Subject: Clear conical fermenter for home brewers

Hello,

We supply home brewers who make 23 L of beer at a time. They want to ferment, carbonate and serve from one vessel, so that the beer never meets air. Please design a clear conical fermenter that holds pressure and stands by itself. We plan on 10,000 a year.

A batch needs foam room of at least a fifth of its own volume. Brewers want to watch the beer and the settling yeast, draw clear beer while the yeast stays behind, and lose no more than 2.5 L at the end. They add 6 mm hop pellets without taking off the main closure. For cleaning, a hand must get in: 100 mm clear.

It must hold 2 bar for weeks, between 0 and 45 °C. It must vent by itself above 2 bar but before 3 bar, and by hand with a pull under 20 N. Each one gets a cold water test at 4 bar or more. If somebody opens it under pressure, nothing may fly off.

It lives in a fridge with a clear space of 450 x 450 mm and 700 mm high. The connectors on top take 40 mm of that height. The floor may be 5° out of level. Empty, it should weigh 5 kg at most. Full, it is lifted out by hand, and sometimes snatched up by one side.

The gas and beer lines end in the ball lock connectors of soda kegs, which grip a 14.3 mm plug. The two must not be mixed up. Spare keg posts with the 19/32-18 thread should fit. The temperature controller has a 6 mm probe, and its holder screws on a G1/2 male thread.

The maker works in plastics and stainless steel. It has no line for stretch blowing from preforms, and its moulds cannot unscrew a thread.

Regards

---

## What 23 L under pressure asks for

With a fifth for foam, 23 L becomes 27.6 L, so I aim at 30 L. Brim full of wort, tank and lid weigh about 35 kg. That 350 N is the load on the stand, and on one grip when the tank is lifted by it.

The relief valve must lift between 2 and 3 bar. I set it at 2.4 bar, size everything for that, and test at 5 bar. On a 115 mm bore the lid is pushed up by 0.24 x π x 57.5² = 2.5 kN, and by 5.2 kN on test.

## Four choices

| Question | Chosen | Rejected |
|---|---|---|
| Tank | Blown PET, 3.5 mm | 1 mm stainless: opaque, and 0.49 m² weighs 3.9 kg against 2.3 kg, which takes the whole to 5.8 kg |
| Closure | Plug lid under a screwed collar | Bayonet: lets go all at once. One-piece screw lid: turns the connected lines with it |
| Beer outlet | Inlet hung from a float | Fixed low tube: draws where the beer clears last. Valve in the tip: draws the yeast first |
| Support | Welded rod stand | Moulded skirt: hides the yeast |

## A clear tank without a preform

The tank is blown from an extruded tube, so its PET is unoriented and bears only about 20 MPa for long. In the 368 mm body, 3.5 mm gives 0.24 x 182 / 3.5 = 12.5 MPa; 2 mm would give 22 MPa.

Blowing cannot form a true seal bore, so the neck is a separate copolyester moulding, spin welded over the tank's stub. Its skirt thickens the crown round the opening, from 3 mm at the neck to 1 mm at the edge. I estimate close to 20 MPa at that edge, the highest in the tank. That leaves no margin against a burst: the skirt must reach farther out, and be thicker at the neck, until that peak nears the body's 12.5 MPa. How far and how thick is still to be worked out, with the bending of crown and knuckle together, as a wider skirt brings its edge near the knuckle. The blown wall is even, so a thicker crown would mean about 5.6 mm all over and 1.4 kg more, which takes the whole to 5.6 kg.

The neck also carries two handles. With 350 N on one, each arm bends by 175 N x 48 mm, about 14 MPa at its root. A snatch can double that to 28 MPa. Arms 16 mm high and 9 mm wide would have half the section modulus and pass the yield near 50 MPa, so these are 20 mm high and 11.5 mm wide at the neck.

## A lid that vents before it lets go

The lid's 4 mm O-ring sits in a side groove and is squeezed about 16%. The collar clamps the flange and has a 5 mm pitch on three turns. On test the neck's thread sees 5200 / 2850 mm² = 1.8 MPa of shear.

The O-ring's centre lies 4.6 mm below the rim, and a 20° chamfer opens the bore above it. After about 4 mm of lift the seal lets go while nearly two turns still hold, and gaps in the neck's thread lead the gas out.

## One small valve, used three times

Both posts and the relief valve share one seat, O-ring and spring. The spring (0.7 mm wire, seven coils) is pressed from 22.6 to 12.25 mm and gives 8.0 N. On a seal circle of about 6.5 mm (33 mm²) that is 2.4 bar. Fully lifted by 3 mm it takes 10 N, an easy finger pull.

The posts screw on stainless sleeves moulded into the lid, 61 mm apart. Different shoulders key the connectors: 16.8 mm and low for gas, 15.8 mm and high for beer. The relief valve unscrews from an M18 port, which then takes the hops. Unscrewed under pressure, it or a post could fly off, so the valve's thread and both sleeves have four 3 mm slots that vent early, as spare posts bring none. The seals let go within about the first turn, while more than five turns still hold the valve and more than three a post.

## Beer from the top, temperature from the middle

The 45 mm float displaces 48 g. It weighs 25 g and carries about 5 g of tube and rings, so roughly 0.17 N remains to fold the hose. I estimate the 6 x 8 mm silicone hose needs half of that; a thicker one may not be fitted. The taut hose stops the inlet 168 mm above the floor, with about 2 L below.

A closed 9 x 1 mm tube hangs from the centre port. Its 7 mm bore takes the probe down to 140 mm above the floor, where only about 1 L is left.

## The stand

A 10 mm ring holds the cone, and four struts take the weight to a 6 mm base ring. The ring is open by 80° at the front, so from the front no rod crosses the middle of the cone. The full tank's centre of mass is near 330 mm, far above this seat, so four legs and a top ring surround the body and catch it if it leans.

## Materials and processes

| Pieces | Material | Process | What it asks |
|---|---|---|---|
| Tank | PET | Blown in a split mould | Round corners, pinched tip |
| Neck | Copolyester | Moulded, spin welded | Draft; one core for the bore |
| Lid, collar, relief housing | PP-GF30 | Moulded, threads cut after | Even walls; slides for the lid's groove |
| Relief cap | PA6 | Moulded, thread cut after | Draft |
| Posts, their sleeves in the lid | Stainless 304 | Turned; the sleeves' slots milled once they are in the lid | Bores a bar can reach |
| Poppets, relief stem | Stainless 304 | Cold headed, grooves turned | Short heads |
| Thermowell, pickup tube | Stainless 304 | Cut from tube; nut turned, tip headed | Stock sizes |
| Float shells, eye | Stainless 304 | Shells drawn, eye bent from wire, welded | Even rim |
| Springs | Spring-hard stainless | Coiled | Load check |
| Stand | Stainless 304 | Rolled or cut, TIG welded, polished | Room for the torch |
| Volume scale | PET film | Engraved, formed | Flat blank |

O-rings, hose, split rings, strip thermometer and dip tubes are bought. The dip tubes must have a 45° flare, which wedges their O-ring against the lid's boss.

## Order of assembly

1. Weld base ring, struts, cone ring, legs, top ring and its four short tube sleeves; polish.
2. Weld the neck on the tank, stick on scale and thermometer, and set it in the stand.
3. Weld thermowell and float; assemble the relief valve.
4. Screw the relief valve into the lid. Fit dip tubes, poppets and posts, then the lid's O-ring, thermowell, hose, pickup and float.
5. Press in the lid and screw down the collar. Do the water test with a plug in place of the relief valve, then refit the valve and test for leaks.

## Check against the brief

| Target | Verdict |
|---|---|
| 27.6 L | Met: 30.4 L |
| Clear view | Met: clear tank, ring open in front |
| 2.5 L left at most | Met by calculation: about 2 L |
| Clear beer, yeast left behind | To be tested: the float has about twice the lift that I estimate the hose needs |
| Beer never meets air | Not shown: it ferments, carbonates and serves closed, but air can enter with the hops, so carbon dioxide must flow in through the gas post meanwhile. What seeps through PET and silicone in weeks must be calculated |
| Hops without opening the lid | Met: about 16 mm clear, but vent first, as the relief valve is out |
| 100 mm opening | Met: 110 mm in the stub |
| 2 bar for weeks, 0 to 45 °C | Not yet: no margin at the skirt's edge. To be tested once the skirt is enlarged: creep when warm, above all at the neck's weld and the pinched tip. Still to be worked out: how lid and collar bend under 2.5 kN, as PP-GF30 creeps too |
| Vents between 2 and 3 bar | Estimated 2.26 to 2.55 bar; a greased seal may lift up to 7% sooner. Pop test the first lot |
| Pull under 20 N | Met: 10 N |
| Water test, 4 bar | To be tested, at 5 bar; estimated peak about 40 MPa |
| Nothing flies off | To be tested: when the seals let go, nearly two turns hold the lid, more than five the valve and more than three the posts. Test with no beer inside, when the most gas must get out |
| 450 x 450 x 700 mm | Met: 405 mm square (431 mm across the sleeves), 595 + 40 mm high |
| Floor 5° out of level | Met: tips near 25° |
| 5 kg empty | Met as drawn: about 4.2 kg; 0.8 kg left for changes, so weigh again after them |
| Lifted full, by one side | Not met: the handle's arms bear it at 28 MPa, but the stand stays behind; test once changed |
| Connectors, keyed | To be tested: gauge the shoulders with real connectors |
| 19/32-18, G1/2, 6 mm probe | Met for threads and probe, though the upper G1/2 thread is only 8 mm long. To be tested: whether spare posts seal on the dip tube's O-ring |
| 10,000 a year | Not shown: the stand alone takes 22 TIG welds, so 220,000 a year; jigs and cycle times must be planned with the maker |

Weak spots I accept: the unoriented tank is heavy. The lid needs over 430 mm of lift to clear its thermowell, so it is opened outside the fridge. Without friction, the full tank would bend an open cone ring of 8 mm rod to about 200 MPa, near yield, so the ring is 10 mm rod (about 100 MPa, 0.1 kg more), and the first stands get a load test. The top ring is a grip for the empty fermenter only. Yet the full tank must rise 290 mm to leave the stand, and the fridge has 105 mm: straps must tie them together, and the stand must bear a full lift by this ring. Gripped midway between two legs, its 6 mm rod would see 350 N x 313 mm / 8 on 21 mm³, about 650 MPa. Still to be worked out are rods and welds that bear this within the 5 kg, and a hold for the straps that leaves the handles free.

Not yet in the model, and all needed before release:
- wider and thicker skirt
- straps, stronger stand

design.py (build123d, millimetres) builds the pieces and their assembly, and ends with product, the parts list, where each made piece names the folder of its shop programs. Its other words: bodies: what moves as one, the first standing still; joins: how the copies of a body hold; joints: a tree, each at 0 in the pose drawn; after: joints that move first; holds_by: the pair that keeps a setting, or hand, or load; stops: copies that meet at the end of a range; springs: their two ends; order: each copy with the way it comes from, and how far; show: about six seconds of the product at work; gas: the working gas of a hot-air engine; comes_out: pulls right out; slack: loose by nature, but captive; tube: a soft hose that may be pinched shut; slings: cloth or cord fast to two bodies; in_place: wound, tied or threaded where it sits; carries: the load of its use; yearly: how many are made in a year; spec: the ratings, loads, sizes and flows of such a product; lead: screwed in along its way. Part 1 of 2:

FILE: design.py
"""Conical pressure fermenter, 30 L: a blown PET tank with a moulded neck and a four-port lid, in a welded wire stand."""
from itertools import accumulate
from math import asin, atan, cos, degrees, hypot, pi, radians, sin, sqrt, tan

from build123d import *


# Stand (ring sizes are centre lines, heights are above the floor)
ROD, CONE_ROD, ROD_CHAMFER = 6, 10, 0.5
TOP_RING_R, TOP_RING_Z = 199.5, 342
BASE_RING_R, BASE_RING_Z = 167, ROD / 2
CONE_RING_Z, CONE_RING_GAP = 124, 80  # the gap is an angle, at the front
LEG_ANGLES = (45, 135, 225, 315)
LEG_BELOW, LEG_ABOVE = 1.5, 3  # a leg runs on past the rings
SLEEVE_D, SLEEVE_WALL, SLEEVE_L = 13, 2.5, 22

# Tank (heights above the floor)
WORKING_BAR, FULL_NEWTONS = 2.4, 350
# Such a tank is usually stretch blown, thin and oriented, from a preform that carries neck and handles. The shop has no preform step:
# it blows one even, unoriented wall, so that is thick (13 MPa at work, 19 at the skirt's edge), and the neck is welded on
WALL = 3.5
TIP_R, TIP_Z, TIP_FILLET, TIP_DISH = 37, 54, 7, 2
KNEE_Z, CONE_ANGLE = 132, 36
BODY_R, BOWL_Z = 184, 328
SEAM_Z, SEAM_DEPTH = 346, 0.4
KNUCKLE_R, KNUCKLE_Z, CROWN_ANGLE = 100, 402, 22
STUB_R, STUB_TOP, STUB_FILLET = 59, 537, 8  # the stub in the neck's socket

# Neck: injection moulded in one with its seal bore, thread and handles (heights above the floor)
NECK_R, RIM_R, RIM_Z, NECK_FILLET = 61.5, 61.3, 560, 5
BORE_R, LEAD_IN_L, LEAD_IN_ANGLE = 57.5, 2.5, 20  # the 115 mm mouth, and the chamfer that takes the O-ring in
SKIRT_R, SKIRT_T, SKIRT_EDGE = 94, 3, 1  # doubles the crown round the opening, as a preform's thick root does
NECK_PITCH, NECK_THREAD_Z, NECK_TURNS, VENT_ANGLE = 5, 542.5, 3, 10  # nearly two turns still hold when the seal lets go
THREAD_H, THREAD_W, THREAD_FLANK = 2, 2.6, 15
HANDLE_Z, HANDLE_H, HANDLE_W, PAD_R, HOOP_R, HOOP_W = 518, 20, 80, 64.5, 63.8, 7
ARM_T, ARM_END_T, ARM_WEB, ARM_FLANGE, ARM_FILLET = 11.5, 7, 4, 5, 1.2  # a channel, wider at the neck than at the finger rest
GRIP_X, GRIP_Z, GRIP_R, GRIP_T = 117, 24, 21, 4  # the finger rest's round, above HANDLE_Z
GRIP_START, GRIP_END, GRIP_H = 97, 112, 22.5

SCALE_ANGLE, SCALE_W, SCALE_BELOW, SCALE_ABOVE, FILM_T = -29, 18, 35, 20, 0.5  # below, above: degrees of bowl and shoulder
SCALE_LITRES, TICK_L, TICK_W, TICK_DEPTH = range(5, 26), 7, 0.2, 0.3
STRIP_ANGLE, STRIP_Z, STRIP_L, STRIP_W = -70, 357, 90, 14

# Collar (z = 0 at its lower edge)
COLLAR_Z, COLLAR_R, COLLAR_TOP_T, COLLAR_MOUTH_R, COLLAR_FILLET = 540, 67.2, 4.5, 57.5, 7
BRIM_R, BRIM_H = 73, 3
RIBS, RIB_W, RIB_R, RIB_RISE = 18, 4, 70.5, 1.5
COLLAR_BORE_R, COLLAR_LEAD_IN, GROOVE_R, GROOVE_PLAY, GROOVE_TURNS = 61.9, 2.5, 63.9, 0.6, 4.5
# The shop's moulds don't unscrew, so the threads of collar, lid and relief valve are cut after moulding
DRAFT, THREAD_DRAFT = 0.6, 0.11  # degrees; mm by which a moulded spigot narrows before its thread is cut
ROOT_FILLET = 0.8  # where ribs and bosses stand on a wall

# Lid (z = 0 on the neck's rim)
LID_TURN, PORT_R, GAS_ANGLE, LIQUID_ANGLE = 15, 35, 120, 240
LID_R, LID_T = 61.4, 4
PLUG_R, PLUG_BORE_R, PLUG_H = 57.2, 51.5, 10.5
LID_SEAL, LID_GROOVE_R, LID_GROOVE_W, LID_GROOVE_LEAN, LID_SEAL_Z = (108, 4), 54.15, 4.7, 5, -4.6  # squeezed 16%
LID_RIB_ANGLES, LID_RIB_T, LID_RIB_H = (30, 60, 90), 3, 15  # between each two ports
G_D, G_PITCH, G_CORE = 20.96, 1.814, 19.15  # G1/2 (ISO 228), above and below the centre port
CENTRE_H, CENTRE_BORE, CENTRE_THREAD_L, G_LENGTH = 24, 13.5, 8, 11  # bore and threads
SPIGOT_L, SPIGOT_BORE, PILOT_D, PILOT_L = 35, 9.5, 18.4, 6
SPIGOT_NOSE_D, SPIGOT_NOSE_L, WELL_SEAL = 13, 2, (13, 2.5)
BOSS_H, BOSS_D, BOSS_BORE, BOSS_PAD_D, BOSS_PAD_T = 10.5, 12.3, 8.3, 20, 4
# A moulded-in sleeve carries each post's thread
INSERT_H, INSERT_BORE, INSERT_NECK_D, INSERT_NECK_L, INSERT_FOOT_L = 7, 11.5, 13.2, 2.2, 3
# Slots along the threads of sleeves and relief valve let gas out early when a post or the valve is unscrewed under pressure
SLOTS, SLOT_W, INSERT_SLOT_D, INSERT_SLOT_Z, HOUSING_SLOT_D = 4, 3, 12.6, 0.5, 15.2
HOP_D, HOP_PITCH, HOP_BOSS_D, HOP_BOSS_H, HOP_BELOW = 18, 1.5, 26.5, 9, 3  # M18 x 1.5
HOP_SEAL, HOP_SEAT_D, HOP_SEAT_H, HOP_LEAD_IN = (18, 2), 21.2, 2.8, 0.4

# Ball lock posts of the soda keg standard: 9/16 in plug, 19/32-18 thread (z = 0 on the lid)
POST_H, POST_AF, POST_HEX_H, POST_D = 31, 17, 10.5, 14.3
LOCK_Z, LOCK_D, LOCK_W = 18, 12.3, 2  # groove for the connector's balls
# The shoulder under it keys the connectors (diameter, top): the gas post's is wide and low, the liquid post's slim and high
GAS_SHOULDER, LIQUID_SHOULDER = (16.8, 14.5), (15.8, 16.2)
POST_SEAL, POST_GROOVE_D, POST_GROOVE_W, POST_SEAL_Z = (10.8, 2.6), 10.8, 3.6, 28
NOTCH_D, NOTCH_W = 17.6, 1.5  # marks the gas post
POST_THREAD, POST_PITCH, POST_CORE, POST_THREAD_L, POST_CORE_L = 15.08, 1.411, 13.7, 8, 10.2
TUBE_D, TUBE_BORE, TUBE_L, FLANGE_D, FLANGE_T = 8, 6, 51, 10.5, 0.75
# The dip tube's 45 degree flare wedges its O-ring against the boss's end and the post's smooth bore
TUBE_SEAL, TUBE_SEAL_GAP, GLAND_D, FLANGE_Z = (7.6, 2.6), 2.2, 12.6, 14

# The two poppets and the relief stem share one nose, seal, seat and spring
CHAMBER_D, SEAT_D, SEAT_RIM_D, SEAT_LAND, VALVE_LIFT = 9, 6.4, 8, 1.5, 3
VALVE_SEAL, NOSE_D, NOSE_L, NOSE_GROOVE_D, NOSE_GROOVE_W = (3.5, 1.8), 6, 0.75, 3.6, 2  # the nose covers two thirds of the cord
DISC_D, DISC_T, GUIDE_D, POPPET_L = 8, 2, 6, 9
SPRING_D, SPRING_WIRE, SPRING_COILS, SPRING_FREE = 8, 0.7, 7, 22.6  # sets the relief valve to lift at the working pressure, 2.4 bar (35 psi)

# Relief valve (z = 0 under the housing's head)
HOUSING_AF, HOUSING_HEAD_H, HOUSING_THREAD_L, HOUSING_NOSE_D = 24, 6, 14, 15
CAP_D, CAP_H, CAP_DISC_T, CAP_SLOT_W = 15, 6, 2, 8.6
CAP_THREAD, CAP_PITCH, CAP_SHANK_L, CAP_RELIEF_D, CAP_RELIEF_W = 12, 1.5, 8, 10, 2.5  # M12 x 1.5
CAP_BORE, VENT_W, VENT_D, VENT_H, CAP_TAPPED = 5, 2, 7.6, 1.5, 12
STEM_D, STEM_EYE_D, STEM_EYE_Z, STEM_END = 4.6, 3, 10.5, 2.5
PULL_RING, PULL_DROOP = (20, 1.6, 1.2), 17  # split rings: outside, wire width, wire thickness

# Thermowell
WELL_D, WELL_WALL, WELL_L, WELL_TIP_L, WELL_TIP_D, WELL_PLUG_D, WELL_PLUG_L = 9, 1, 387, 12, 6, 6.7, 3
NUT_AF, NUT_H, NUT_FLOOR, NUT_THREAD_L, NUT_BORE = 24, 20, 4, 13, 9.1  # G1/2

# Floating pickup
PICKUP_ANGLE, LINK_R, LINK_Z = 205, 28, 164  # where the link ring hangs
FLOAT_D, FLOAT_T, EYE_R, EYE_LEG, EYE_WIRE = 45, 0.5, 3, 3, 1.2  # it has 0.17 N of lift to spare, twice what folds the hose
PICKUP_WALL, PICKUP_L, PICKUP_HOLE_D, PICKUP_HOLE_Z = 0.5, 25, 3, 3
LINK_RING, GUIDE_RING, GUIDE_DROOP = (14, 1.3, 1), (35, 1.2, 1), 20  # the guide ring runs loose on the thermowell
FLOAT_RISE, FLOAT_TOP, FLOAT_SWING = 245, 295, 125  # afloat on 25 L and under the crown, with the inlet below the surface
HOSE_D, HOSE_BORE, HOSE_LAP, HOSE_SWELL, HOSE_TAPER = 8, 6, 15, 0.8, 4  # its ends swell over the tubes
HOSE_BENDS = [(-4, -25, 440), (2, -15, 340), (-4, -14, 265)]

# Worked out
BOWL_END = (BODY_R * cos(radians(CONE_ANGLE)), BOWL_Z - BODY_R * sin(radians(CONE_ANGLE)))
KNEE_R = BOWL_END[0] - (BOWL_END[1] - KNEE_Z) * tan(radians(CONE_ANGLE))
KNUCKLE_END = (BODY_R - KNUCKLE_R * (1 - sin(radians(CROWN_ANGLE))), KNUCKLE_Z + KNUCKLE_R * cos(radians(CROWN_ANGLE)))
CROWN_R = KNUCKLE_END[0] / sin(radians(CROWN_ANGLE))
TIP_SLOPE = (KNEE_R - TIP_R) / (KNEE_Z - TIP_Z)
CONE_RING_R = TIP_R + (CONE_RING_Z - TIP_Z) * TIP_SLOPE + CONE_ROD / 2 * hypot(1, TIP_SLOPE)
LEG_SPAN = hypot(TOP_RING_R - BASE_RING_R, TOP_RING_Z - BASE_RING_Z)
LEG_LEAN = degrees(atan((TOP_RING_R - BASE_RING_R) / (TOP_RING_Z - BASE_RING_Z)) - asin(2 * ROD / LEG_SPAN))
LEG_L = round(LEG_SPAN + LEG_BELOW + LEG_ABOVE)
STRUT_LEAN = degrees(atan((BASE_RING_R - CONE_RING_R) / (CONE_RING_Z - BASE_RING_Z)))
STRUT_L = hypot(BASE_RING_R - CONE_RING_R, CONE_RING_Z - BASE_RING_Z) - (ROD + CONE_ROD) / 2
SHOULDER_H = RIM_Z + LID_T - COLLAR_Z
GROOVE_Z = NECK_THREAD_Z - COLLAR_Z + GROOVE_PLAY / 2 - NECK_PITCH
FLARE_H = (FLANGE_D - TUBE_D) / 2
DISC_Z = NOSE_L + NOSE_GROOVE_W + DISC_T  # from a valve's nose to its spring
SPRING_L = POST_H - FLANGE_Z - DISC_Z
HOUSING_L = CAP_SHANK_L - HOUSING_HEAD_H + SPRING_L + DISC_Z
STEM_L = HOUSING_L + STEM_EYE_Z + STEM_END
SLOPE = tan(radians(DRAFT))
UP = (Align.CENTER, Align.CENTER, Align.MIN)
DOWN = (Align.CENTER, Align.CENTER, Align.MAX)


def section(points):
    """Half of a round piece's section, from (radius, height) corners."""
    return Face(Wire.make_polygon([(r, 0, z) for r, z in points]))


def groove(root_d, z, width, outside_d, lean=0):
    root, out = root_d / 2, outside_d / 2 + 0.5
    near, far = width / 2, width / 2 + (out - root) * tan(radians(lean))
    return section([(root, z - near), (out, z - far), (out, z + far), (root, z + near)])


def hexagon_slope(flats, z, way):
    """The 30 degree line that takes the corners off a hexagon's end at height z."""
    r, w = flats / 2 - 0.2, flats / 10
    return [(r, z), (r + w, z + way * w * tan(radians(30)))]


def hexagon_chamfer(flats, z, way):
    inner, outer = hexagon_slope(flats, z, way)
    return section([inner, (outer[0], z), outer])


def thread_sweep(r0, r1, w0, z, start, turns):
    """A stretch of the neck's trapezoidal thread, w0 wide at radius r0, from the angle start at height z."""
    w1 = w0 - 2 * (r1 - r0) * tan(radians(THREAD_FLANK))
    path = Wire([Edge.make_helix(NECK_PITCH, NECK_PITCH * turns, r0, (0, 0, z))])
    shape = section([(r0, z - w0 / 2), (r1, z - w1 / 2), (r1, z + w1 / 2), (r0, z + w0 / 2)])
    return Solid.sweep(shape, path, is_frenet=True).rotate(Axis.Z, start)


# ---- Stand

def make_ring(radius, wire=ROD, gap=0):
    """A hoop of rod, butt welded, or open at -y."""
    with BuildPart() as ring:
        with BuildSketch(Plane.XZ.rotated((0, 0, gap / 2 - 90))):
            with Locations((radius, 0)):
                Circle(wire / 2)
        revolve(axis=Axis.Z, revolution_arc=360 - gap)
        if gap:
            chamfer(ring.faces().filter_by(GeomType.PLANE).edges(), ROD_CHAMFER)
    return ring.part


def make_tube(d, length, wall=0):
    with BuildPart() as tube:
        with BuildSketch():
            Circle(d / 2)
            if wall:
                Circle(d / 2 - wall, mode=Mode.SUBTRACT)
        extrude(amount=length)
    return tube.part


def make_top_ring():
    return make_ring(TOP_RING_R)


def make_base_ring():
    return make_ring(BASE_RING_R)


def make_cone_ring():
    return make_ring(CONE_RING_R, CONE_ROD, CONE_RING_GAP)


def make_leg():
    with BuildPart() as leg:
        Cylinder(ROD / 2, LEG_L, align=UP)
        chamfer(leg.edges().filter_by(GeomType.CIRCLE), ROD_CHAMFER)
    return leg.part


def make_strut():
    return make_tube(ROD, STRUT_L)


def make_sleeve():
    return make_tube(SLEEVE_D, SLEEVE_L, SLEEVE_WALL)


# ---- Tank

def crown_z(r):
    return KNUCKLE_END[1] - CROWN_R * cos(radians(CROWN_ANGLE)) + sqrt(CROWN_R**2 - r**2)


def tank_section(inset=0, top=STUB_TOP):
    """Half of the tank's outline, moved in by inset."""
    root, high = (STUB_R, crown_z(STUB_R)), top + 2 * WALL
    with BuildSketch() as outline:
        with BuildLine():
            Polyline((0, TIP_Z + TIP_DISH), (TIP_R / 4, TIP_Z + TIP_DISH), (TIP_R / 2, TIP_Z), (TIP_R, TIP_Z), (KNEE_R, KNEE_Z), BOWL_END)
            RadiusArc(BOWL_END, (BODY_R, BOWL_Z), -BODY_R)
            Polyline((BODY_R, BOWL_Z), (BODY_R - SEAM_DEPTH, SEAM_Z), (BODY_R, SEAM_Z + 1), (BODY_R, KNUCKLE_Z))
            RadiusArc((BODY_R, KNUCKLE_Z), KNUCKLE_END, -KNUCKLE_R)
            RadiusArc(KNUCKLE_END, root, -CROWN_R)
            Polyline(root, (STUB_R - (high - root[1]) * SLOPE, high), (0, high))
            mirror(about=Plane.YZ)
        make_face()
        for corner, radius in (((TIP_R, TIP_Z), TIP_FILLET), (root, STUB_FILLET)):
            fillet(outline.vertices().sort_by_distance(corner)[0], radius)
        if inset:
            offset(amount=-inset)
        Rectangle(2 * BODY_R, top, align=Align.MIN, mode=Mode.INTERSECT)
    return outline.face().rotate(Axis.X, 90)


def tank_radius(z):
    """Outside radius at height z, up to the crown."""
    if z < KNEE_Z:
        return TIP_R + (z - TIP_Z) * TIP_SLOPE
    if z < BOWL_END[1]:
        return KNEE_R + (z - KNEE_Z) * tan(radians(CONE_ANGLE))
    if z < BOWL_Z:
        return sqrt(BODY_R**2 - (BOWL_Z - z) ** 2)
    return BODY_R - KNUCKLE_R + sqrt(KNUCKLE_R**2 - max(z - KNUCKLE_Z, 0) ** 2)


def level(litres):
    """Height of the liquid's surface."""
    heights = range(TIP_Z + round(WALL), KNUCKLE_Z + KNUCKLE_R // 2)
    filled = accumulate(pi * (tank_radius(z) - WALL) ** 2 / 1e6 for z in heights)
    return next(z for z, held in zip(heights, filled) if held >= litres)


def make_tank():
    with BuildPart() as tank:
        revolve(tank_section(), Axis.Z)
        revolve(tank_section(WALL, STUB_TOP + 1), Axis.Z, mode=Mode.SUBTRACT)
    return tank.part


def handle_window():
    """The opening of the handle at +x, drawn upward."""
    side, end = HANDLE_W / 2 - ARM_T, HANDLE_W / 2 - ARM_END_T
    with BuildPart() as window:
        with BuildSketch(Plane.XY.offset(HANDLE_Z - 1)) as plan:
            Polygon((STUB_R - ARM_T, -side), (GRIP_START, -end), (GRIP_START, end), (STUB_R - ARM_T, side), align=None)
            Circle(PAD_R, mode=Mode.SUBTRACT)
            fillet(plan.vertices().group_by(Axis.X)[0], ARM_FILLET)
        extrude(amount=GRIP_H + 2, taper=-DRAFT)
    return window.part


def handle_scoop():
    """The room for the fingers under the rest at +x, drawn downward."""
    with BuildPart() as scoop:
        with BuildSketch(Plane.XY.offset(HANDLE_Z - 1)):
            with Locations((GRIP_START - 1, 0)):
                Rectangle(GRIP_END - GRIP_START + 2, HANDLE_W - 2 * ARM_END_T - 1, align=(Align.MIN, Align.CENTER))
        extrude(amount=HANDLE_H, taper=DRAFT)
        with Locations((GRIP_X, 0, HANDLE_Z + GRIP_Z)):
            Cylinder(GRIP_R, HANDLE_W, rotation=(90, 0, 0), mode=Mode.SUBTRACT)
    return scoop.part


def make_handles():
    run, spread = GRIP_START - STUB_R + ARM_T, ARM_T - ARM_END_T
    web = Plane((STUB_R - ARM_T, HANDLE_W / 2 - ARM_T + ARM_WEB, HANDLE_Z + HANDLE_H / 2), (run, spread, 0), (-spread, run, 0))
    with BuildPart() as channel:
        with BuildSketch(web):
            with Locations((-2 * ARM_FLANGE, 0)):
                RectangleRounded(run + 2 * ARM_FLANGE, HANDLE_H - 2 * ARM_FLANGE, ARM_FILLET, align=(Align.MIN, Align.CENTER))
        extrude(amount=ARM_T, taper=-6)
        mirror(about=Plane.XZ)
    with BuildPart() as handles:
        with BuildSketch(Plane.XZ.shift_origin((0, 0, HANDLE_Z))):
            Rectangle(2 * GRIP_END, GRIP_H, align=(Align.CENTER, Align.MIN))
            with Locations((0, HANDLE_H)):
                Rectangle(2 * GRIP_START - 2, GRIP_H, align=(Align.CENTER, Align.MIN), mode=Mode.SUBTRACT)
            with Locations((-GRIP_X, GRIP_Z), (GRIP_X, GRIP_Z)):
                Circle(GRIP_R - GRIP_T, mode=Mode.SUBTRACT)
        extrude(amount=HANDLE_W / 2, taper=DRAFT)
        mirror(about=Plane.XZ)
        Cylinder(NECK_R - 1, RIM_Z, align=UP, mode=Mode.SUBTRACT)
        with PolarLocations(0, 2):
            add([handle_window(), handle_scoop(), channel.part], mode=Mode.SUBTRACT)
    return handles.part


def neck_bore():
    land = RIM_Z - LEAD_IN_L
    return [(0, STUB_TOP), (BORE_R - (land - STUB_TOP) * SLOPE, STUB_TOP), (BORE_R, land),
            (BORE_R + LEAD_IN_L * tan(radians(LEAD_IN_ANGLE)), RIM_Z), (0, RIM_Z)]


def make_neck():
    root, edge = (NECK_R, crown_z(NECK_R) + SKIRT_T), crown_z(SKIRT_R)
    hem = [(SKIRT_R * (1 + t / CROWN_R), edge + t) for t in (-SKIRT_EDGE, SKIRT_EDGE)]  # square to the crown
    with BuildPart() as neck:
        with BuildSketch(Plane.XZ) as outline:
            Polygon((0, edge - SKIRT_EDGE), *hem, root, (RIM_R, RIM_Z), (0, RIM_Z), align=None)
            fillet(outline.vertices().sort_by_distance(root)[0], NECK_FILLET)
            add([face.rotate(Axis.X, -90) for face in (tank_section(), section(neck_bore()))], mode=Mode.SUBTRACT)
        revolve(axis=Axis.Z)
        for z in (HANDLE_Z + ARM_FLANGE / 2, HANDLE_Z + HANDLE_H - ARM_FLANGE / 2):  # two hoops take the arms' flanges round the neck
            revolve(section([(RIM_R, z - HOOP_W / 2), (HOOP_R, z - 1), (HOOP_R, z + 1), (RIM_R, z + HOOP_W / 2)]), Axis.Z)
        add(make_handles())
        for k in range(2 * NECK_TURNS):  # the gaps between the half turns, at the front and the back, let gas out
            start = 180 * k + VENT_ANGLE / 2
            add(thread_sweep(NECK_R - 0.5, NECK_R + THREAD_H, THREAD_W + tan(radians(THREAD_FLANK)),
                             NECK_THREAD_Z + NECK_PITCH * start / 360, start + 90, (180 - VENT_ANGLE) / 360))
    return neck.part


def wall_lean(z):
    """In radians; negative on the bowl, positive on the shoulder."""
    return asin(min(z - BOWL_Z, 0) / BODY_R + max(z - KNUCKLE_Z, 0) / KNUCKLE_R)


def scale_ticks():
    """Height and length of each litre's tick; each fifth is long."""
    return [(level(litres), TICK_L if litres % 5 else 2 * TICK_L) for litres in SCALE_LITRES]

def make_volume_scale():
    """A film that follows the wall at +x."""
    with BuildPart() as film:
        with BuildSketch(Plane.XZ):
            for radius, z, start, arc in ((BODY_R, BOWL_Z, -SCALE_BELOW, SCALE_BELOW), (KNUCKLE_R, KNUCKLE_Z, 0, SCALE_ABOVE)):
                with BuildLine():
                    CenterArc((BODY_R - radius, z), radius + FILM_T / 2, start, arc)
                trace(line_width=FILM_T)
            with Locations((BODY_R, BOWL_Z)):
                Rectangle(FILM_T, KNUCKLE_Z - BOWL_Z, align=Align.MIN)
        extrude(amount=SCALE_W / 2, both=True)
        for z, length in scale_ticks():
            with Locations(Pos(tank_radius(z), -TICK_L, z) * Rot(0, -degrees(wall_lean(z)), 0) * Pos(FILM_T, 0, 0)):
                Box(2 * TICK_DEPTH, length, TICK_W, align=(Align.CENTER, Align.MIN, Align.CENTER), mode=Mode.SUBTRACT)
    return film.part


def make_thermometer():
    with BuildPart() as strip:
        with BuildSketch(Plane.XZ.rotated((0, 0, -degrees(STRIP_W / BODY_R) / 2))):
            with BuildLine():
                bowl = CenterArc((0, BOWL_Z), BODY_R + FILM_T / 2, 0, -degrees((BOWL_Z - STRIP_Z + STRIP_L / 2) / BODY_R))
                Line(bowl @ 0, (BODY_R + FILM_T / 2, STRIP_Z + STRIP_L / 2))
            trace(line_width=FILM_T)
        revolve(axis=Axis.Z, revolution_arc=degrees(STRIP_W / BODY_R))
    return strip.part

# ---- Collar and lid

def collar_crown(radius, height):
    """A drafted drum with a round shoulder."""
    with BuildPart() as drum:
        Cone(radius, radius - height * SLOPE, height, align=UP)
        fillet(drum.faces().sort_by(Axis.Z)[-1].edges(), COLLAR_FILLET)
    return drum.part


def make_collar(cut=True):
    height = SHOULDER_H + COLLAR_TOP_T
    with BuildPart() as collar:
        with BuildSketch():
            with PolarLocations((RIB_R + COLLAR_MOUTH_R) / 2 + 2, RIBS):
                RectangleRounded(RIB_R - COLLAR_MOUTH_R - 4, RIB_W, 1.5)
        extrude(amount=height + RIB_RISE, taper=DRAFT)
        add(collar_crown(RIB_R + 0.5, height + RIB_RISE), mode=Mode.INTERSECT)
        add(collar_crown(COLLAR_R, height))
        fillet([e for e in collar.edges(Select.NEW) if e.center().Z > 0.1], ROOT_FILLET)
        revolve(section([(0, 0), (BRIM_R, 0), (BRIM_R, BRIM_H - 0.5), (COLLAR_R - 0.5, BRIM_H), (0, BRIM_H)]), Axis.Z)
        revolve(section(collar_room()), Axis.Z, mode=Mode.SUBTRACT)
        for k in range(round(2 * GROOVE_TURNS) if cut else 0):  # the groove's lower flank bears under the neck's thread
            z = GROOVE_Z + NECK_PITCH * k / 2
            add(thread_sweep(NECK_R, GROOVE_R, THREAD_W + GROOVE_PLAY, z, 180 * k, 0.5), mode=Mode.SUBTRACT)
    return collar.part


def collar_room():
    top = SHOULDER_H + COLLAR_TOP_T
    return [(0, 0), (GROOVE_R + 0.3, 0), (COLLAR_BORE_R + SHOULDER_H * SLOPE / 2, COLLAR_LEAD_IN),
            (COLLAR_BORE_R - SHOULDER_H * SLOPE / 2, SHOULDER_H - 1), (COLLAR_BORE_R - 1.2, SHOULDER_H),
            (COLLAR_MOUTH_R, SHOULDER_H), (COLLAR_MOUTH_R - 0.1, top), (0, top)]


def port(angle):
    return Rot(0, 0, angle) * Pos(PORT_R, 0, 0)


INSERT_OUTLINE = [(POST_THREAD / 2 - 0.9, INSERT_H), (POST_THREAD / 2, INSERT_H - 0.9), (POST_THREAD / 2, -INSERT_NECK_L - INSERT_FOOT_L)]


def make_post_insert():
    """A threaded sleeve; its neck and knurled foot lie in the lid's plate."""
    with BuildPart() as insert:
        revolve(section([(INSERT_BORE / 2, INSERT_H), *INSERT_OUTLINE, (INSERT_BORE / 2, -INSERT_NECK_L - INSERT_FOOT_L)]), Axis.Z)
        revolve(groove(INSERT_NECK_D, -INSERT_NECK_L / 2, INSERT_NECK_L, POST_THREAD), Axis.Z, mode=Mode.SUBTRACT)
        with PolarLocations(INSERT_SLOT_D / 2, SLOTS):
            with Locations((0, 0, INSERT_SLOT_Z)):  # the cutter stays off the lid
                Box(POST_THREAD, SLOT_W, INSERT_H, align=(Align.MIN, Align.CENTER, Align.MIN), mode=Mode.SUBTRACT)
    return insert.part


def make_lid(cut=True):
    """cut=False: as moulded, before its threads are cut."""
    insert, core = make_post_insert(), (HOP_D - HOP_PITCH) / 2 - 0.3
    low, high = (HOP_D / 2, HOP_D / 2) if cut else (core, core + 0.2)
    hop_bore = revolve(section([(0, -HOP_BELOW), (low, -HOP_BELOW), (low, 0), (high, CENTRE_H), (0, CENTRE_H)]), Axis.Z)
    with BuildPart() as lid:
        with BuildSketch(Plane.XY.rotated((180, 0, 0))):
            for angle in LID_RIB_ANGLES:
                with PolarLocations(G_D / 2 - 2, 3, angle):
                    Rectangle(PLUG_BORE_R + 3 - G_D / 2, LID_RIB_T, align=(Align.MIN, Align.CENTER))
        extrude(amount=LID_RIB_H, taper=DRAFT)
        revolve(section([(0, 0), (PLUG_R, 0), (PLUG_R, 2 - PLUG_H), (PLUG_BORE_R, 2 - PLUG_H), (PORT_R, -LID_RIB_H), (0, -LID_RIB_H)]),
                Axis.Z, mode=Mode.INTERSECT)
        revolve(section([(0, 0), (LID_R, 0), (LID_R, LID_T - 1), (LID_R - 1, LID_T), (0, LID_T)]), Axis.Z)
        revolve(section([(PLUG_BORE_R, 0), (PLUG_R, 0), (PLUG_R - 0.1, 2 - PLUG_H), (PLUG_R - 1, -PLUG_H),
                         (PLUG_BORE_R + 0.2, -PLUG_H)]), Axis.Z)
        revolve(section(centre_port(cut)), Axis.Z)
        revolve(section(centre_bore()), Axis.Z, mode=Mode.SUBTRACT)
        with Locations(port(GAS_ANGLE), port(LIQUID_ANGLE)):
            Cone(BOSS_PAD_D / 2 - 0.1, BOSS_PAD_D / 2, BOSS_PAD_T, align=DOWN)
            Cone(BOSS_D / 2 + 0.15, BOSS_D / 2, LID_T + BOSS_H, align=UP)
            Cone(BOSS_BORE / 2 + 0.05, BOSS_BORE / 2, BOSS_PAD_T, align=DOWN, mode=Mode.SUBTRACT)
            Cone(BOSS_BORE / 2, BOSS_BORE / 2 + 0.15, LID_T + BOSS_H, align=UP, mode=Mode.SUBTRACT)
            with Locations((0, 0, LID_T)):
                add(insert, mode=Mode.SUBTRACT)
        with Locations(port(0)):
            Cone(HOP_BOSS_D / 2 + 0.15, HOP_BOSS_D / 2, LID_T + HOP_BOSS_H, align=UP)
            Cylinder(HOP_BOSS_D / 2 - 0.5, HOP_BELOW, align=DOWN)
            add(hop_bore, mode=Mode.SUBTRACT)
        with Locations(port(0) * Pos(0, 0, LID_T + HOP_BOSS_H)):
            Cylinder(HOP_SEAT_D / 2, HOP_SEAT_H, align=DOWN, mode=Mode.SUBTRACT)
            Cone(HOP_SEAT_D / 2, HOP_SEAT_D / 2 + HOP_LEAD_IN, HOP_LEAD_IN, align=DOWN, mode=Mode.SUBTRACT)
        pockets = [f for f in lid.faces().filter_by(Plane.XY).filter_by_position(Axis.Z, -0.1, 0.1) if f.bounding_box().size.X < LID_R]
        fillet([edge for pocket in pockets for edge in pocket.edges()], ROOT_FILLET)
        revolve(groove(2 * LID_GROOVE_R, LID_SEAL_Z, LID_GROOVE_W, 2 * LID_R, LID_GROOVE_LEAN), Axis.Z, mode=Mode.SUBTRACT)
    return lid.part


def centre_port(cut):
    r, nose, pilot, lean = G_D / 2, SPIGOT_NOSE_L - SPIGOT_L, PILOT_L - SPIGOT_L, 0 if cut else THREAD_DRAFT / 2
    return [(0, -SPIGOT_L), (SPIGOT_NOSE_D / 2, -SPIGOT_L), (SPIGOT_NOSE_D / 2, nose), (PILOT_D / 2 - 0.05, nose), (PILOT_D / 2, pilot),
            (r - lean, pilot + 0.4), (r + lean, pilot + G_LENGTH), (r + 0.25, 0), (r + 0.2, LID_T), (r + lean, CENTRE_H - CENTRE_THREAD_L - 2),
            (r - lean, CENTRE_H - 1), (r - 1, CENTRE_H), (0, CENTRE_H)]


def centre_bore():
    r, floor = CENTRE_BORE / 2, 6 - SPIGOT_L
    return [(0, -SPIGOT_L), (SPIGOT_BORE / 2, -SPIGOT_L), (SPIGOT_BORE / 2 + 0.1, floor - 2), (r - 0.5, floor), (r, CENTRE_H), (0, CENTRE_H)]


# ---- Posts and valves

def post_outline(shoulder):
    """From the top face down to the hexagon."""
    r, wide, lock, top = POST_D / 2, shoulder[0] / 2, LOCK_D / 2, POST_H
    return [(r - 0.5, top), (r, top - 0.5), (r, LOCK_Z + LOCK_W), (lock, LOCK_Z + LOCK_W / 2), (lock, LOCK_Z - LOCK_W / 2),
            (wide, shoulder[1]), (wide, POST_HEX_H + 1), (POST_AF * 0.6, POST_HEX_H - 0.7)]


def seat(end, way):
    """A valve's mouth at height end, and the 90 degree seat behind it."""
    rim = SEAT_LAND + (SEAT_RIM_D - SEAT_D) / 2
    return [(d / 2, end + way * depth) for d, depth in ((SEAT_D, 0), (SEAT_D, SEAT_LAND), (SEAT_RIM_D, rim), (CHAMBER_D, rim + 0.2))]


def make_post(shoulder, notched=False):
    with BuildPart() as post:
        with BuildSketch():
            RegularPolygon(POST_AF / 2, 6, major_radius=False)
        extrude(amount=POST_H)
        revolve(section([(0, 0), (0, POST_H), *post_outline(shoulder), (POST_AF * 0.6, 0)]), Axis.Z, mode=Mode.INTERSECT)
        revolve(hexagon_chamfer(POST_AF, 0, 1), Axis.Z, mode=Mode.SUBTRACT)
        revolve(groove(POST_GROOVE_D, POST_SEAL_Z, POST_GROOVE_W, POST_D), Axis.Z, mode=Mode.SUBTRACT)
        if notched:
            revolve(groove(NOTCH_D, POST_HEX_H / 2, NOTCH_W, 2 * POST_AF), Axis.Z, mode=Mode.SUBTRACT)
        revolve(section([(0, 0), (0, POST_H), *seat(POST_H, -1), (CHAMBER_D / 2, FLANGE_Z), (GLAND_D / 2, FLANGE_Z),
                         (GLAND_D / 2, POST_CORE_L + 0.35), (POST_CORE / 2, POST_CORE_L), (POST_CORE / 2, POST_THREAD_L),
                         (POST_THREAD / 2, POST_THREAD_L), (POST_THREAD / 2, 0)]), Axis.Z, mode=Mode.SUBTRACT)
    return post.part


def make_gas_post():
    return make_post(GAS_SHOULDER, notched=True)


def make_liquid_post():
    return make_post(LIQUID_SHOULDER)


def valve_outline(shank, grooved=True):
    """Nose at z = 0, seal groove, spring disc, then the shank's corners."""
    nose, root, disc = NOSE_D / 2, NOSE_GROOVE_D / 2, NOSE_L + NOSE_GROOVE_W
    neck = [(nose, NOSE_L), (root, NOSE_L), (root, disc)] if grooved else [(nose, disc)]
    return [(0, 0), (nose, 0), *neck, (DISC_D / 2, disc), (DISC_D / 2, DISC_Z), (GUIDE_D / 2, DISC_Z), *shank]


POPPET_SHANK = [(GUIDE_D / 2, POPPET_L - 0.5), (GUIDE_D / 2 - 0.5, POPPET_L), (0, POPPET_L)]
STEM_STOP = DISC_Z + SPRING_L - VALVE_LIFT  # this shoulder meets the cap
STEM_SHANK = [(GUIDE_D / 2, STEM_STOP), (STEM_D / 2, STEM_STOP), (STEM_D / 2, STEM_L - 0.4), (STEM_D / 2 - 0.4, STEM_L), (0, STEM_L)]


def make_poppet():
    with BuildPart() as poppet:
        revolve(section(valve_outline(POPPET_SHANK)), Axis.Z)
    return poppet.part


def make_relief_stem():
    with BuildPart() as stem:
        revolve(section(valve_outline(STEM_SHANK)), Axis.Z)
        with Locations((0, 0, STEM_L - STEM_END)):
            Cylinder(STEM_EYE_D / 2, DISC_D, rotation=(90, 0, 0), mode=Mode.SUBTRACT)
    return stem.part


def make_valve_spring():
    return make_tube(SPRING_D, SPRING_L, SPRING_WIRE)


def make_dip_tube():
    with BuildPart() as tube:
        Cylinder(FLANGE_D / 2, FLANGE_T, align=DOWN)
        with Locations((0, 0, -FLANGE_T)):
            Cone(TUBE_D / 2, FLANGE_D / 2, FLARE_H, align=DOWN)
        Cylinder(TUBE_D / 2, TUBE_L, align=DOWN)
        chamfer(tube.edges().sort_by(Axis.Z)[0], 0.4)
        Hole(TUBE_BORE / 2)
    return tube.part


def housing_bore(cut):
    core, top = (CAP_THREAD - CAP_PITCH) / 2, HOUSING_HEAD_H
    mouth = [(core, top - CAP_TAPPED), (CAP_THREAD / 2, top - CAP_TAPPED), (CAP_THREAD / 2, top)] if cut else [(core + 0.15, top)]
    floor = top - CAP_TAPPED - 2 * CAP_PITCH
    return [(0, -HOUSING_L), *seat(-HOUSING_L, 1), (CHAMBER_D / 2 + 0.15, floor - 0.5), (core, floor), *mouth, (0, top)]


def make_relief_housing(cut=True):
    r, nose, lean = HOP_D / 2, HOUSING_NOSE_D / 2, 0 if cut else THREAD_DRAFT
    with BuildPart() as housing:
        with BuildSketch():
            RegularPolygon(HOUSING_AF / 2, 6, major_radius=False, rotation=30)
        extrude(amount=HOUSING_HEAD_H, taper=DRAFT)
        revolve(hexagon_chamfer(HOUSING_AF, HOUSING_HEAD_H, -1), Axis.Z, mode=Mode.SUBTRACT)
        revolve(section([(0, 0), (r, 0), (r - lean, 1.5 - HOUSING_THREAD_L), (nose, -HOUSING_THREAD_L),
                         (nose - 0.1, 2 - HOUSING_L), (nose - 2, -HOUSING_L), (0, -HOUSING_L)]), Axis.Z)
        with BuildSketch(Plane.XY.offset(-HOUSING_THREAD_L - 1)):
            with PolarLocations(HOP_D / 2, SLOTS):
                Rectangle(HOP_D - HOUSING_SLOT_D, SLOT_W)
        extrude(amount=HOUSING_THREAD_L - HOP_SEAT_H + 0.5, taper=DRAFT, mode=Mode.SUBTRACT)  # ends below the O-ring's seat
        revolve(section(housing_bore(cut)), Axis.Z, mode=Mode.SUBTRACT)
    return housing.part


def cap_bore():
    """The stem's guide, with four vent flutes."""
    with BuildPart() as bore:
        with BuildSketch(Plane.XY.offset(-CAP_SHANK_L)):
            Circle(CAP_BORE / 2)
            Rectangle(VENT_D, VENT_W)
            Rectangle(VENT_W, VENT_D)
        extrude(amount=CAP_SHANK_L + CAP_DISC_T, taper=-DRAFT)
    return bore.part


def make_relief_cap(cut=True):
    """z = 0 under its head."""
    r, lean = CAP_THREAD / 2, 0 if cut else THREAD_DRAFT
    neck = [(CAP_RELIEF_D / 2, 0), (CAP_RELIEF_D / 2, -CAP_RELIEF_W), (r, -CAP_RELIEF_W)] if cut else [(r, 0)]
    with BuildPart() as cap:
        Cone(CAP_D / 2, CAP_D / 2 - 0.1, CAP_H, align=UP)
        fillet(cap.faces().sort_by(Axis.Z)[-1].edges(), 0.8)
        with BuildSketch(Plane.XZ.shift_origin((0, 0, CAP_DISC_T))):
            Trapezoid(CAP_SLOT_W + 0.2, CAP_H, 89, align=(Align.CENTER, Align.MAX), rotation=180)
        extrude(amount=CAP_D, both=True, mode=Mode.SUBTRACT)
        revolve(section([(0, 0), *neck, (r - lean, 1 - CAP_SHANK_L), (r - 1, -CAP_SHANK_L), (0, -CAP_SHANK_L)]), Axis.Z)
        add(cap_bore(), mode=Mode.SUBTRACT)
        with Locations((0, 0, -CAP_SHANK_L)):  # cross slots lead the gas over the spring's end into the flutes
            for turn in (0, 90):
                Box(CAP_D, VENT_W, VENT_H, rotation=(0, 0, turn), align=UP, mode=Mode.SUBTRACT)
    return cap.part


# ---- Thermowell and pickup

def make_well_nut():
    with BuildPart() as nut:
        with BuildSketch():
            RegularPolygon(NUT_AF / 2, 6, major_radius=False)
        extrude(amount=NUT_H)
        revolve(hexagon_chamfer(NUT_AF, 0, 1), Axis.Z, mode=Mode.SUBTRACT)
        revolve(hexagon_chamfer(NUT_AF, NUT_H, -1), Axis.Z, mode=Mode.SUBTRACT)
        with Locations((0, 0, NUT_H)):
            Cylinder(G_D / 2, NUT_THREAD_L, align=DOWN, mode=Mode.SUBTRACT)
            CounterBoreHole(NUT_BORE / 2, G_CORE / 2, NUT_H - NUT_FLOOR)
    return nut.part


def make_well_tube():
    return make_tube(WELL_D, WELL_L, WELL_WALL)


WELL_TIP = [(0, -WELL_TIP_L), (WELL_TIP_D / 2 - 1, -WELL_TIP_L), (WELL_TIP_D / 2, 1 - WELL_TIP_L), (WELL_D / 2, -2), (WELL_D / 2, 0),
            (WELL_PLUG_D / 2, 0), (WELL_PLUG_D / 2, WELL_PLUG_L), (0, WELL_PLUG_L)]


def make_well_tip():
    with BuildPart() as tip:
        revolve(section(WELL_TIP), Axis.Z)
    return tip.part


def make_pickup_tube():
    with BuildPart() as tube:
        add(make_tube(TUBE_D, PICKUP_L, PICKUP_WALL))
        with Locations((0, 0, PICKUP_HOLE_Z)):
            Cylinder(PICKUP_HOLE_D / 2, TUBE_D, rotation=(0, 90, 0), align=UP, mode=Mode.SUBTRACT)
    return tube.part


def make_float_shell():
    with BuildPart() as shell:
        Sphere(FLOAT_D / 2)
        Sphere(FLOAT_D / 2 - FLOAT_T, mode=Mode.SUBTRACT)
        split(bisect_by=Plane.XY)
    return shell.part


def make_float_eye():
    with BuildPart() as eye:
        with BuildLine(Plane.YZ) as bow:
            Line((EYE_R, -EYE_LEG), (EYE_R, 0))
            CenterArc((0, 0), EYE_R, 0, 180)
            Line((-EYE_R, 0), (-EYE_R, -EYE_LEG))
        with BuildSketch(Plane((0, EYE_R, -EYE_LEG))):
            Circle(EYE_WIRE / 2)
        sweep(path=bow.wire())
    return eye.part


def make_hose(start, end):
    """Hangs from the point start on the dip tube to the point end on the pickup tube."""
    cuff, bore, skin = Vector(0, 0, HOSE_LAP + HOSE_TAPER), HOSE_BORE / 2, HOSE_D / 2
    swollen = [(bore + HOSE_SWELL, HOSE_LAP), (bore + HOSE_SWELL, 0), (skin + HOSE_SWELL, 0), (skin + HOSE_SWELL, HOSE_LAP)]
    stretched = revolve(section([(bore, cuff.Z), *swollen, (skin, cuff.Z)]), Axis.Z)
    with BuildPart() as hose:
        with BuildLine() as run:
            Spline(start - cuff, *HOSE_BENDS, end + cuff, tangents=[(0, 0, -1), (0, 0, -1)])
        with BuildSketch(Plane(start - cuff)):
            Circle(skin)
            Circle(bore, mode=Mode.SUBTRACT)
        sweep(path=run.wire())
        with Locations(Pos(start) * Rot(180, 0, 0), Pos(end)):
            add(stretched)
    return hose.part


def make_o_ring(bore, cord):
    return make_ring((bore + cord) / 2, cord)


def make_split_ring(d, wire, thick):
    """Two close turns of flat wire, drawn as one ring"""
    with BuildPart() as ring:
        with BuildSketch(Plane.XZ):
            with Locations(((d - wire) / 2, 0)):
                RectangleRounded(wire, 2 * thick, 0.45 * thick)
        revolve(axis=Axis.Z)
    return ring.part


# ---- Places

LID = Pos(0, 0, RIM_Z) * Rot(0, 0, LID_TURN)
GAS, LIQUID = POSTS = [LID * port(angle) * Pos(0, 0, LID_T) for angle in (GAS_ANGLE, LIQUID_ANGLE)]
RELIEF = LID * port(0) * Pos(0, 0, LID_T + HOP_BOSS_H) * Rot(0, 0, -LID_TURN)
NUT = LID * Pos(0, 0, -SPIGOT_L - NUT_FLOOR)
WELL_END = NUT * Pos(0, 0, NUT_FLOOR - 1 - WELL_L)
NOSES = [post * Pos(0, 0, POST_H) * Rot(180, 0, 0) for post in POSTS] + [RELIEF * Pos(0, 0, -HOUSING_L)]
EYE = RELIEF * Pos(0, 0, STEM_EYE_Z)
LINK = Rot(0, 0, PICKUP_ANGLE) * Pos(LINK_R, 0, LINK_Z)

LINK_IN = LINK_RING[0] / 2 - LINK_RING[1]
PICKUP = LINK * Pos(PICKUP_WALL / 2 - TUBE_D / 2, 0, LINK_IN + PICKUP_HOLE_D / 2 - PICKUP_HOLE_Z - 0.5)
FLOAT_EYE = LINK * Pos(0, 0, EYE_WIRE / 2 - LINK_IN - EYE_R + 0.2)
FLOAT = FLOAT_EYE * Pos(0, 0, -EYE_LEG - sqrt((FLOAT_D / 2) ** 2 - (EYE_R - EYE_WIRE / 2) ** 2))
GUIDE = LINK * Pos(-3.3, 0, -1.8) * Rot(0, -GUIDE_DROOP, 0) * Pos((GUIDE_RING[1] - GUIDE_RING[0]) / 2, 0, 0)


def at(place, z=0):
    """The point at height z on a place's axis."""
    return [round(v, 3) for v in (place * Pos(0, 0, z)).position]


if __name__ == "__main__":
    corners = [Rot(0, 0, angle) for angle in LEG_ANGLES]
    foot = Pos(BASE_RING_R, 0, BASE_RING_Z)
    hose = make_hose(Vector(at(LIQUID, FLANGE_Z - TUBE_L + HOSE_LAP)), Vector(at(PICKUP, PICKUP_L - HOSE_LAP)))

    assembly = Compound(children=[
        Pos(0, 0, BASE_RING_Z) * make_base_ring(),  # Base ring-1
        Pos(0, 0, CONE_RING_Z) * make_cone_ring(),  # Cone ring-1
        Pos(0, 0, TOP_RING_Z) * make_top_ring(),  # Top ring-1
        *[c * foot * Rot(0, -STRUT_LEAN, 0) * Pos(0, 0, ROD / 2) * make_strut() for c in corners],  # Strut
        *[c * foot * Rot(0, LEG_LEAN, 0) * Pos(ROD, 0, -LEG_BELOW) * make_leg() for c in corners],  # Leg
        *[c * Pos(TOP_RING_R + (ROD + SLEEVE_D) / 2, 0, TOP_RING_Z + ROD / 2 - SLEEVE_L) * make_sleeve() for c in corners],  # Sleeve
        Location() * make_tank(),  # Tank-1
        Location() * make_neck(),  # Neck-1
        Rot(0, 0, SCALE_ANGLE) * make_volume_scale(),  # Volume scale-1
        Rot(0, 0, STRIP_ANGLE) * make_thermometer(),  # Thermometer-1
        Pos(0, 0, COLLAR_Z) * Rot(0, 0, 90) * make_collar(),  # Collar-1
        LID * make_lid(),  # Lid-1
        LID * Pos(0, 0, LID_SEAL_Z) * make_o_ring(*LID_SEAL),  # Lid O-ring-1
        GAS * make_gas_post(),  # Gas post-1
        LIQUID * make_liquid_post(),  # Liquid post-1
        *[post * make_post_insert() for post in POSTS],  # Post insert
        *[post * Pos(0, 0, POST_SEAL_Z) * make_o_ring(*POST_SEAL) for post in POSTS],  # Post O-ring
        *[post * Pos(0, 0, FLANGE_Z) * make_dip_tube() for post in POSTS],  # Dip tube
        *[post * Pos(0, 0, BOSS_H + TUBE_SEAL_GAP / 2) * make_o_ring(*TUBE_SEAL) for post in POSTS],  # Dip tube O-ring
        *[nose * make_poppet() for nose in NOSES[:2]],  # Poppet
        NOSES[2] * make_relief_stem(),  # Relief stem-1
        *[nose * Pos(0, 0, NOSE_L + NOSE_GROOVE_W - VALVE_SEAL[1] / 2) * make_o_ring(*VALVE_SEAL) for nose in NOSES],  # Valve O-ring
        *[nose * Pos(0, 0, DISC_Z) * make_valve_spring() for nose in NOSES],  # Valve spring
        RELIEF * Rot(0, 0, 30) * make_relief_housing(),  # Relief housing-1
        RELIEF * Pos(0, 0, -HOP_SEAT_H / 2) * make_o_ring(*HOP_SEAL),  # Housing O-ring-1
        RELIEF * Pos(0, 0, HOUSING_HEAD_H) * make_relief_cap(),  # Relief cap-1
        EYE * Rot(0, PULL_DROOP, 0) * Pos((PULL_RING[0] - PULL_RING[1]) / 2 - 0.15, 0, 0) * make_split_ring(*PULL_RING),  # Pull ring-1
        NUT * make_well_nut(),  # Thermowell nut-1
        LID * Pos(0, 0, SPIGOT_NOSE_L / 2 - SPIGOT_L) * make_o_ring(*WELL_SEAL),  # Thermowell O-ring-1
        WELL_END * make_well_tube(),  # Thermowell tube-1
        WELL_END * make_well_tip(),  # Thermowell tip-1
        Location() * hose,  # Hose-1
        PICKUP * make_pickup_tube(),  # Pickup tube-1
        LINK * Rot(90, 0, 0) * make_split_ring(*LINK_RING),  # Link ring-1
        GUIDE * make_split_ring(*GUIDE_RING),  # Guide ring-1
        FLOAT_EYE * make_float_eye(),  # Float eye-1
        *[FLOAT * Rot(flip, 0, 0) * make_float_shell() for flip in (0, 180)],  # Float shell
    ])


def made(folder, material="stainless steel 304", finish="polished stainless steel", **more):
    return {"folder": folder, "material": material, "finish": finish, **more}


def o_ring(size, material="rubber EPDM", finish="black rubber"):
    return {"bought": f"ORING {size[0]}x{size[1]}", "material": material, "finish": finish}


def split_ring(size, grams):
    return {"bought": f"stainless split ring {size[0]}", "material": "stainless spring steel 301", "finish": "stainless steel", "grams": grams}


def thread(male, d, pitch, z0, z1, place=Location()):
    return {"male": male, "d": d, "pitch": pitch, "from": at(place, z0), "to": at(place, z1)}


def put(*copies, way=(0, 0, 1), travel=40):
    return {"put": list(copies), "from": list(way), "travel": travel}


def outward(angle):
    return (cos(radians(angle)), sin(radians(angle)), 0)


def valve(name, on, body, nose, way, **more):
    return {"name": name, "type": "slide", "on": on, "moves": body, "at": at(nose), "axis": [0, 0, way], "range": [0, VALVE_LIFT], **more}


BELOW = (0, 0, -1)
FOUR = range(1, 5)
COLLAR_OFF = 360 * (NECK_TURNS + 1)
POST_THREADS = [thread(False, POST_THREAD, POST_PITCH, 0, POST_THREAD_L)]

product = {
    "name": "conical pressure fermenter, 30 L",
    "yearly": 10000,
    "pieces": {
        "Base ring": made("base_ring"), "Cone ring": made("cone_ring"), "Top ring": made("top_ring"),
        "Strut": made("strut"), "Leg": made("leg"), "Sleeve": made("sleeve"),
        "Tank": made("tank", "PET", "clear"),
        "Neck": made("neck", "copolyester", "clear"),
        "Volume scale": made("volume_scale", "PET", "clear"),
        "Thermometer": {"bought": "self-adhesive liquid crystal strip thermometer 14 x 90",
                        "material": "PET", "finish": "black plastic", "grams": 1},
        "Collar": made("collar", "PP-GF30", "#101014 plastic"),
        "Lid": made("lid", "PP-GF30", "#101014 plastic", threads=[
            thread(False, HOP_D, HOP_PITCH, -HOP_BELOW, LID_T + HOP_BOSS_H - HOP_SEAT_H, port(0)),
            thread(True, G_D, G_PITCH, CENTRE_H - CENTRE_THREAD_L, CENTRE_H),
            thread(True, G_D, G_PITCH, PILOT_L - SPIGOT_L, PILOT_L + G_LENGTH - SPIGOT_L)]),
        "Lid O-ring": o_ring(LID_SEAL, "silicone", "red rubber"),
        "Post insert": made("post_insert", threads=[thread(True, POST_THREAD, POST_PITCH, 0, INSERT_H)]),
        "Gas post": made("gas_post", threads=POST_THREADS),
        "Liquid post": made("liquid_post", threads=POST_THREADS),
        "Post O-ring": o_ring(POST_SEAL),
        "Dip tube": {"bought": "soda keg short dip tube 8 x 51, flared", "material": "stainless steel 304", "finish": "stainless steel", "grams": 9},
        "Dip tube O-ring": o_ring(TUBE_SEAL),
        "Poppet": made("poppet"),
        "Relief stem": made("relief_stem"),
        "Valve O-ring": o_ring(VALVE_SEAL, "silicone"),
        "Valve spring": made("valve_spring", finish="stainless steel"),  # as spring-hard wire, EN 10270-3
        "Relief housing": made("relief_housing", "PP-GF30", "#101014 plastic", threads=[
            thread(True, HOP_D, HOP_PITCH, -HOUSING_THREAD_L, -HOP_SEAT_H),
            thread(False, CAP_THREAD, CAP_PITCH, HOUSING_HEAD_H - CAP_TAPPED, HOUSING_HEAD_H)]),
        "Housing O-ring": o_ring(HOP_SEAL),
        "Relief cap": made("relief_cap", "PA6", "#c8202c plastic", threads=[thread(True, CAP_THREAD, CAP_PITCH, -CAP_SHANK_L, -CAP_RELIEF_W)]),
        "Pull ring": split_ring(PULL_RING, 1.6),
        "Thermowell nut": made("well_nut", threads=[thread(False, G_D, G_PITCH, NUT_H - NUT_THREAD_L, NUT_H)]),
        "Thermowell O-ring": o_ring(WELL_SEAL, "silicone"),
        "Thermowell tube": made("well_tube"), "Thermowell tip": made("well_tip"),
        "Hose": {"bought": "silicone hose 6 x 8, 50 Shore A", "material": "silicone", "finish": "#d8dce4 plastic", "grams": 10, "tube": HOSE_D},
        "Pickup tube": made("pickup_tube"),
        "Link ring": split_ring(LINK_RING, 0.8), "Guide ring": split_ring(GUIDE_RING, 1.9),
        "Float eye": made("float_eye"), "Float shell": made("float_shell"),
    },
    "bodies": {
        "stand": ["Base ring-1"],  # with the tank, which only rests in it and lifts out
        "collar": ["Collar-1"],
        "lid": ["Lid-1", "Lid O-ring-1", "Gas post-1", "Liquid post-1",
                *[f"{name}-{k}" for name in ("Post insert", "Post O-ring", "Dip tube", "Dip tube O-ring", "Valve spring") for k in (1, 2)],
                "Thermowell nut-1", "Thermowell O-ring-1", "Thermowell tube-1", "Thermowell tip-1", "Hose-1"],
        "relief valve": ["Relief housing-1", "Housing O-ring-1", "Relief cap-1", "Valve spring-3"],
        "pickup": ["Pickup tube-1", "Link ring-1", "Guide ring-1"],
        "float": ["Float eye-1", "Float shell-1", "Float shell-2"],
        "gas poppet": ["Poppet-1", "Valve O-ring-1"],
        "liquid poppet": ["Poppet-2", "Valve O-ring-2"],
        "relief stem": ["Relief stem-1", "Valve O-ring-3"],
        "pull ring": ["Pull ring-1"],
    },
    "joins": [
        # TIG welds, like the butts of the two closed rings; only the float's eye is projection welded
        *[[f"{bar}-{k}", ring, "weld"] for k in FOUR for bar, ring in (
            ("Strut", "Base ring-1"), ("Strut", "Cone ring-1"), ("Leg", "Base ring-1"), ("Leg", "Top ring-1"), ("Sleeve", "Top ring-1"))],
        ["Thermowell tube-1", "Thermowell nut-1", "weld"], ["Thermowell tip-1", "Thermowell tube-1", "weld"],
        ["Float shell-1", "Float shell-2", "weld"], ["Float eye-1", "Float shell-1", "weld"],
        ["Lid-1", "Post insert-1", "overmould"], ["Lid-1", "Post insert-2", "overmould"],
        ["Tank-1", "Cone ring-1", "rests"], ["Thermometer-1", "Tank-1", "glue"], ["Volume scale-1", "Tank-1", "glue"],
        # Spin welded over the stub's taper and the skirt, down to the socket's shoulder; pressure only presses the tank into them
        ["Neck-1", "Tank-1", "weld"],
        ["Hose-1", "Dip tube-2", "press"], ["Pickup tube-1", "Hose-1", "press"],  # the hose is stretched over both tubes
        ["Link ring-1", "Pickup tube-1", "linked"], ["Guide ring-1", "Link ring-1", "linked"],
    ],
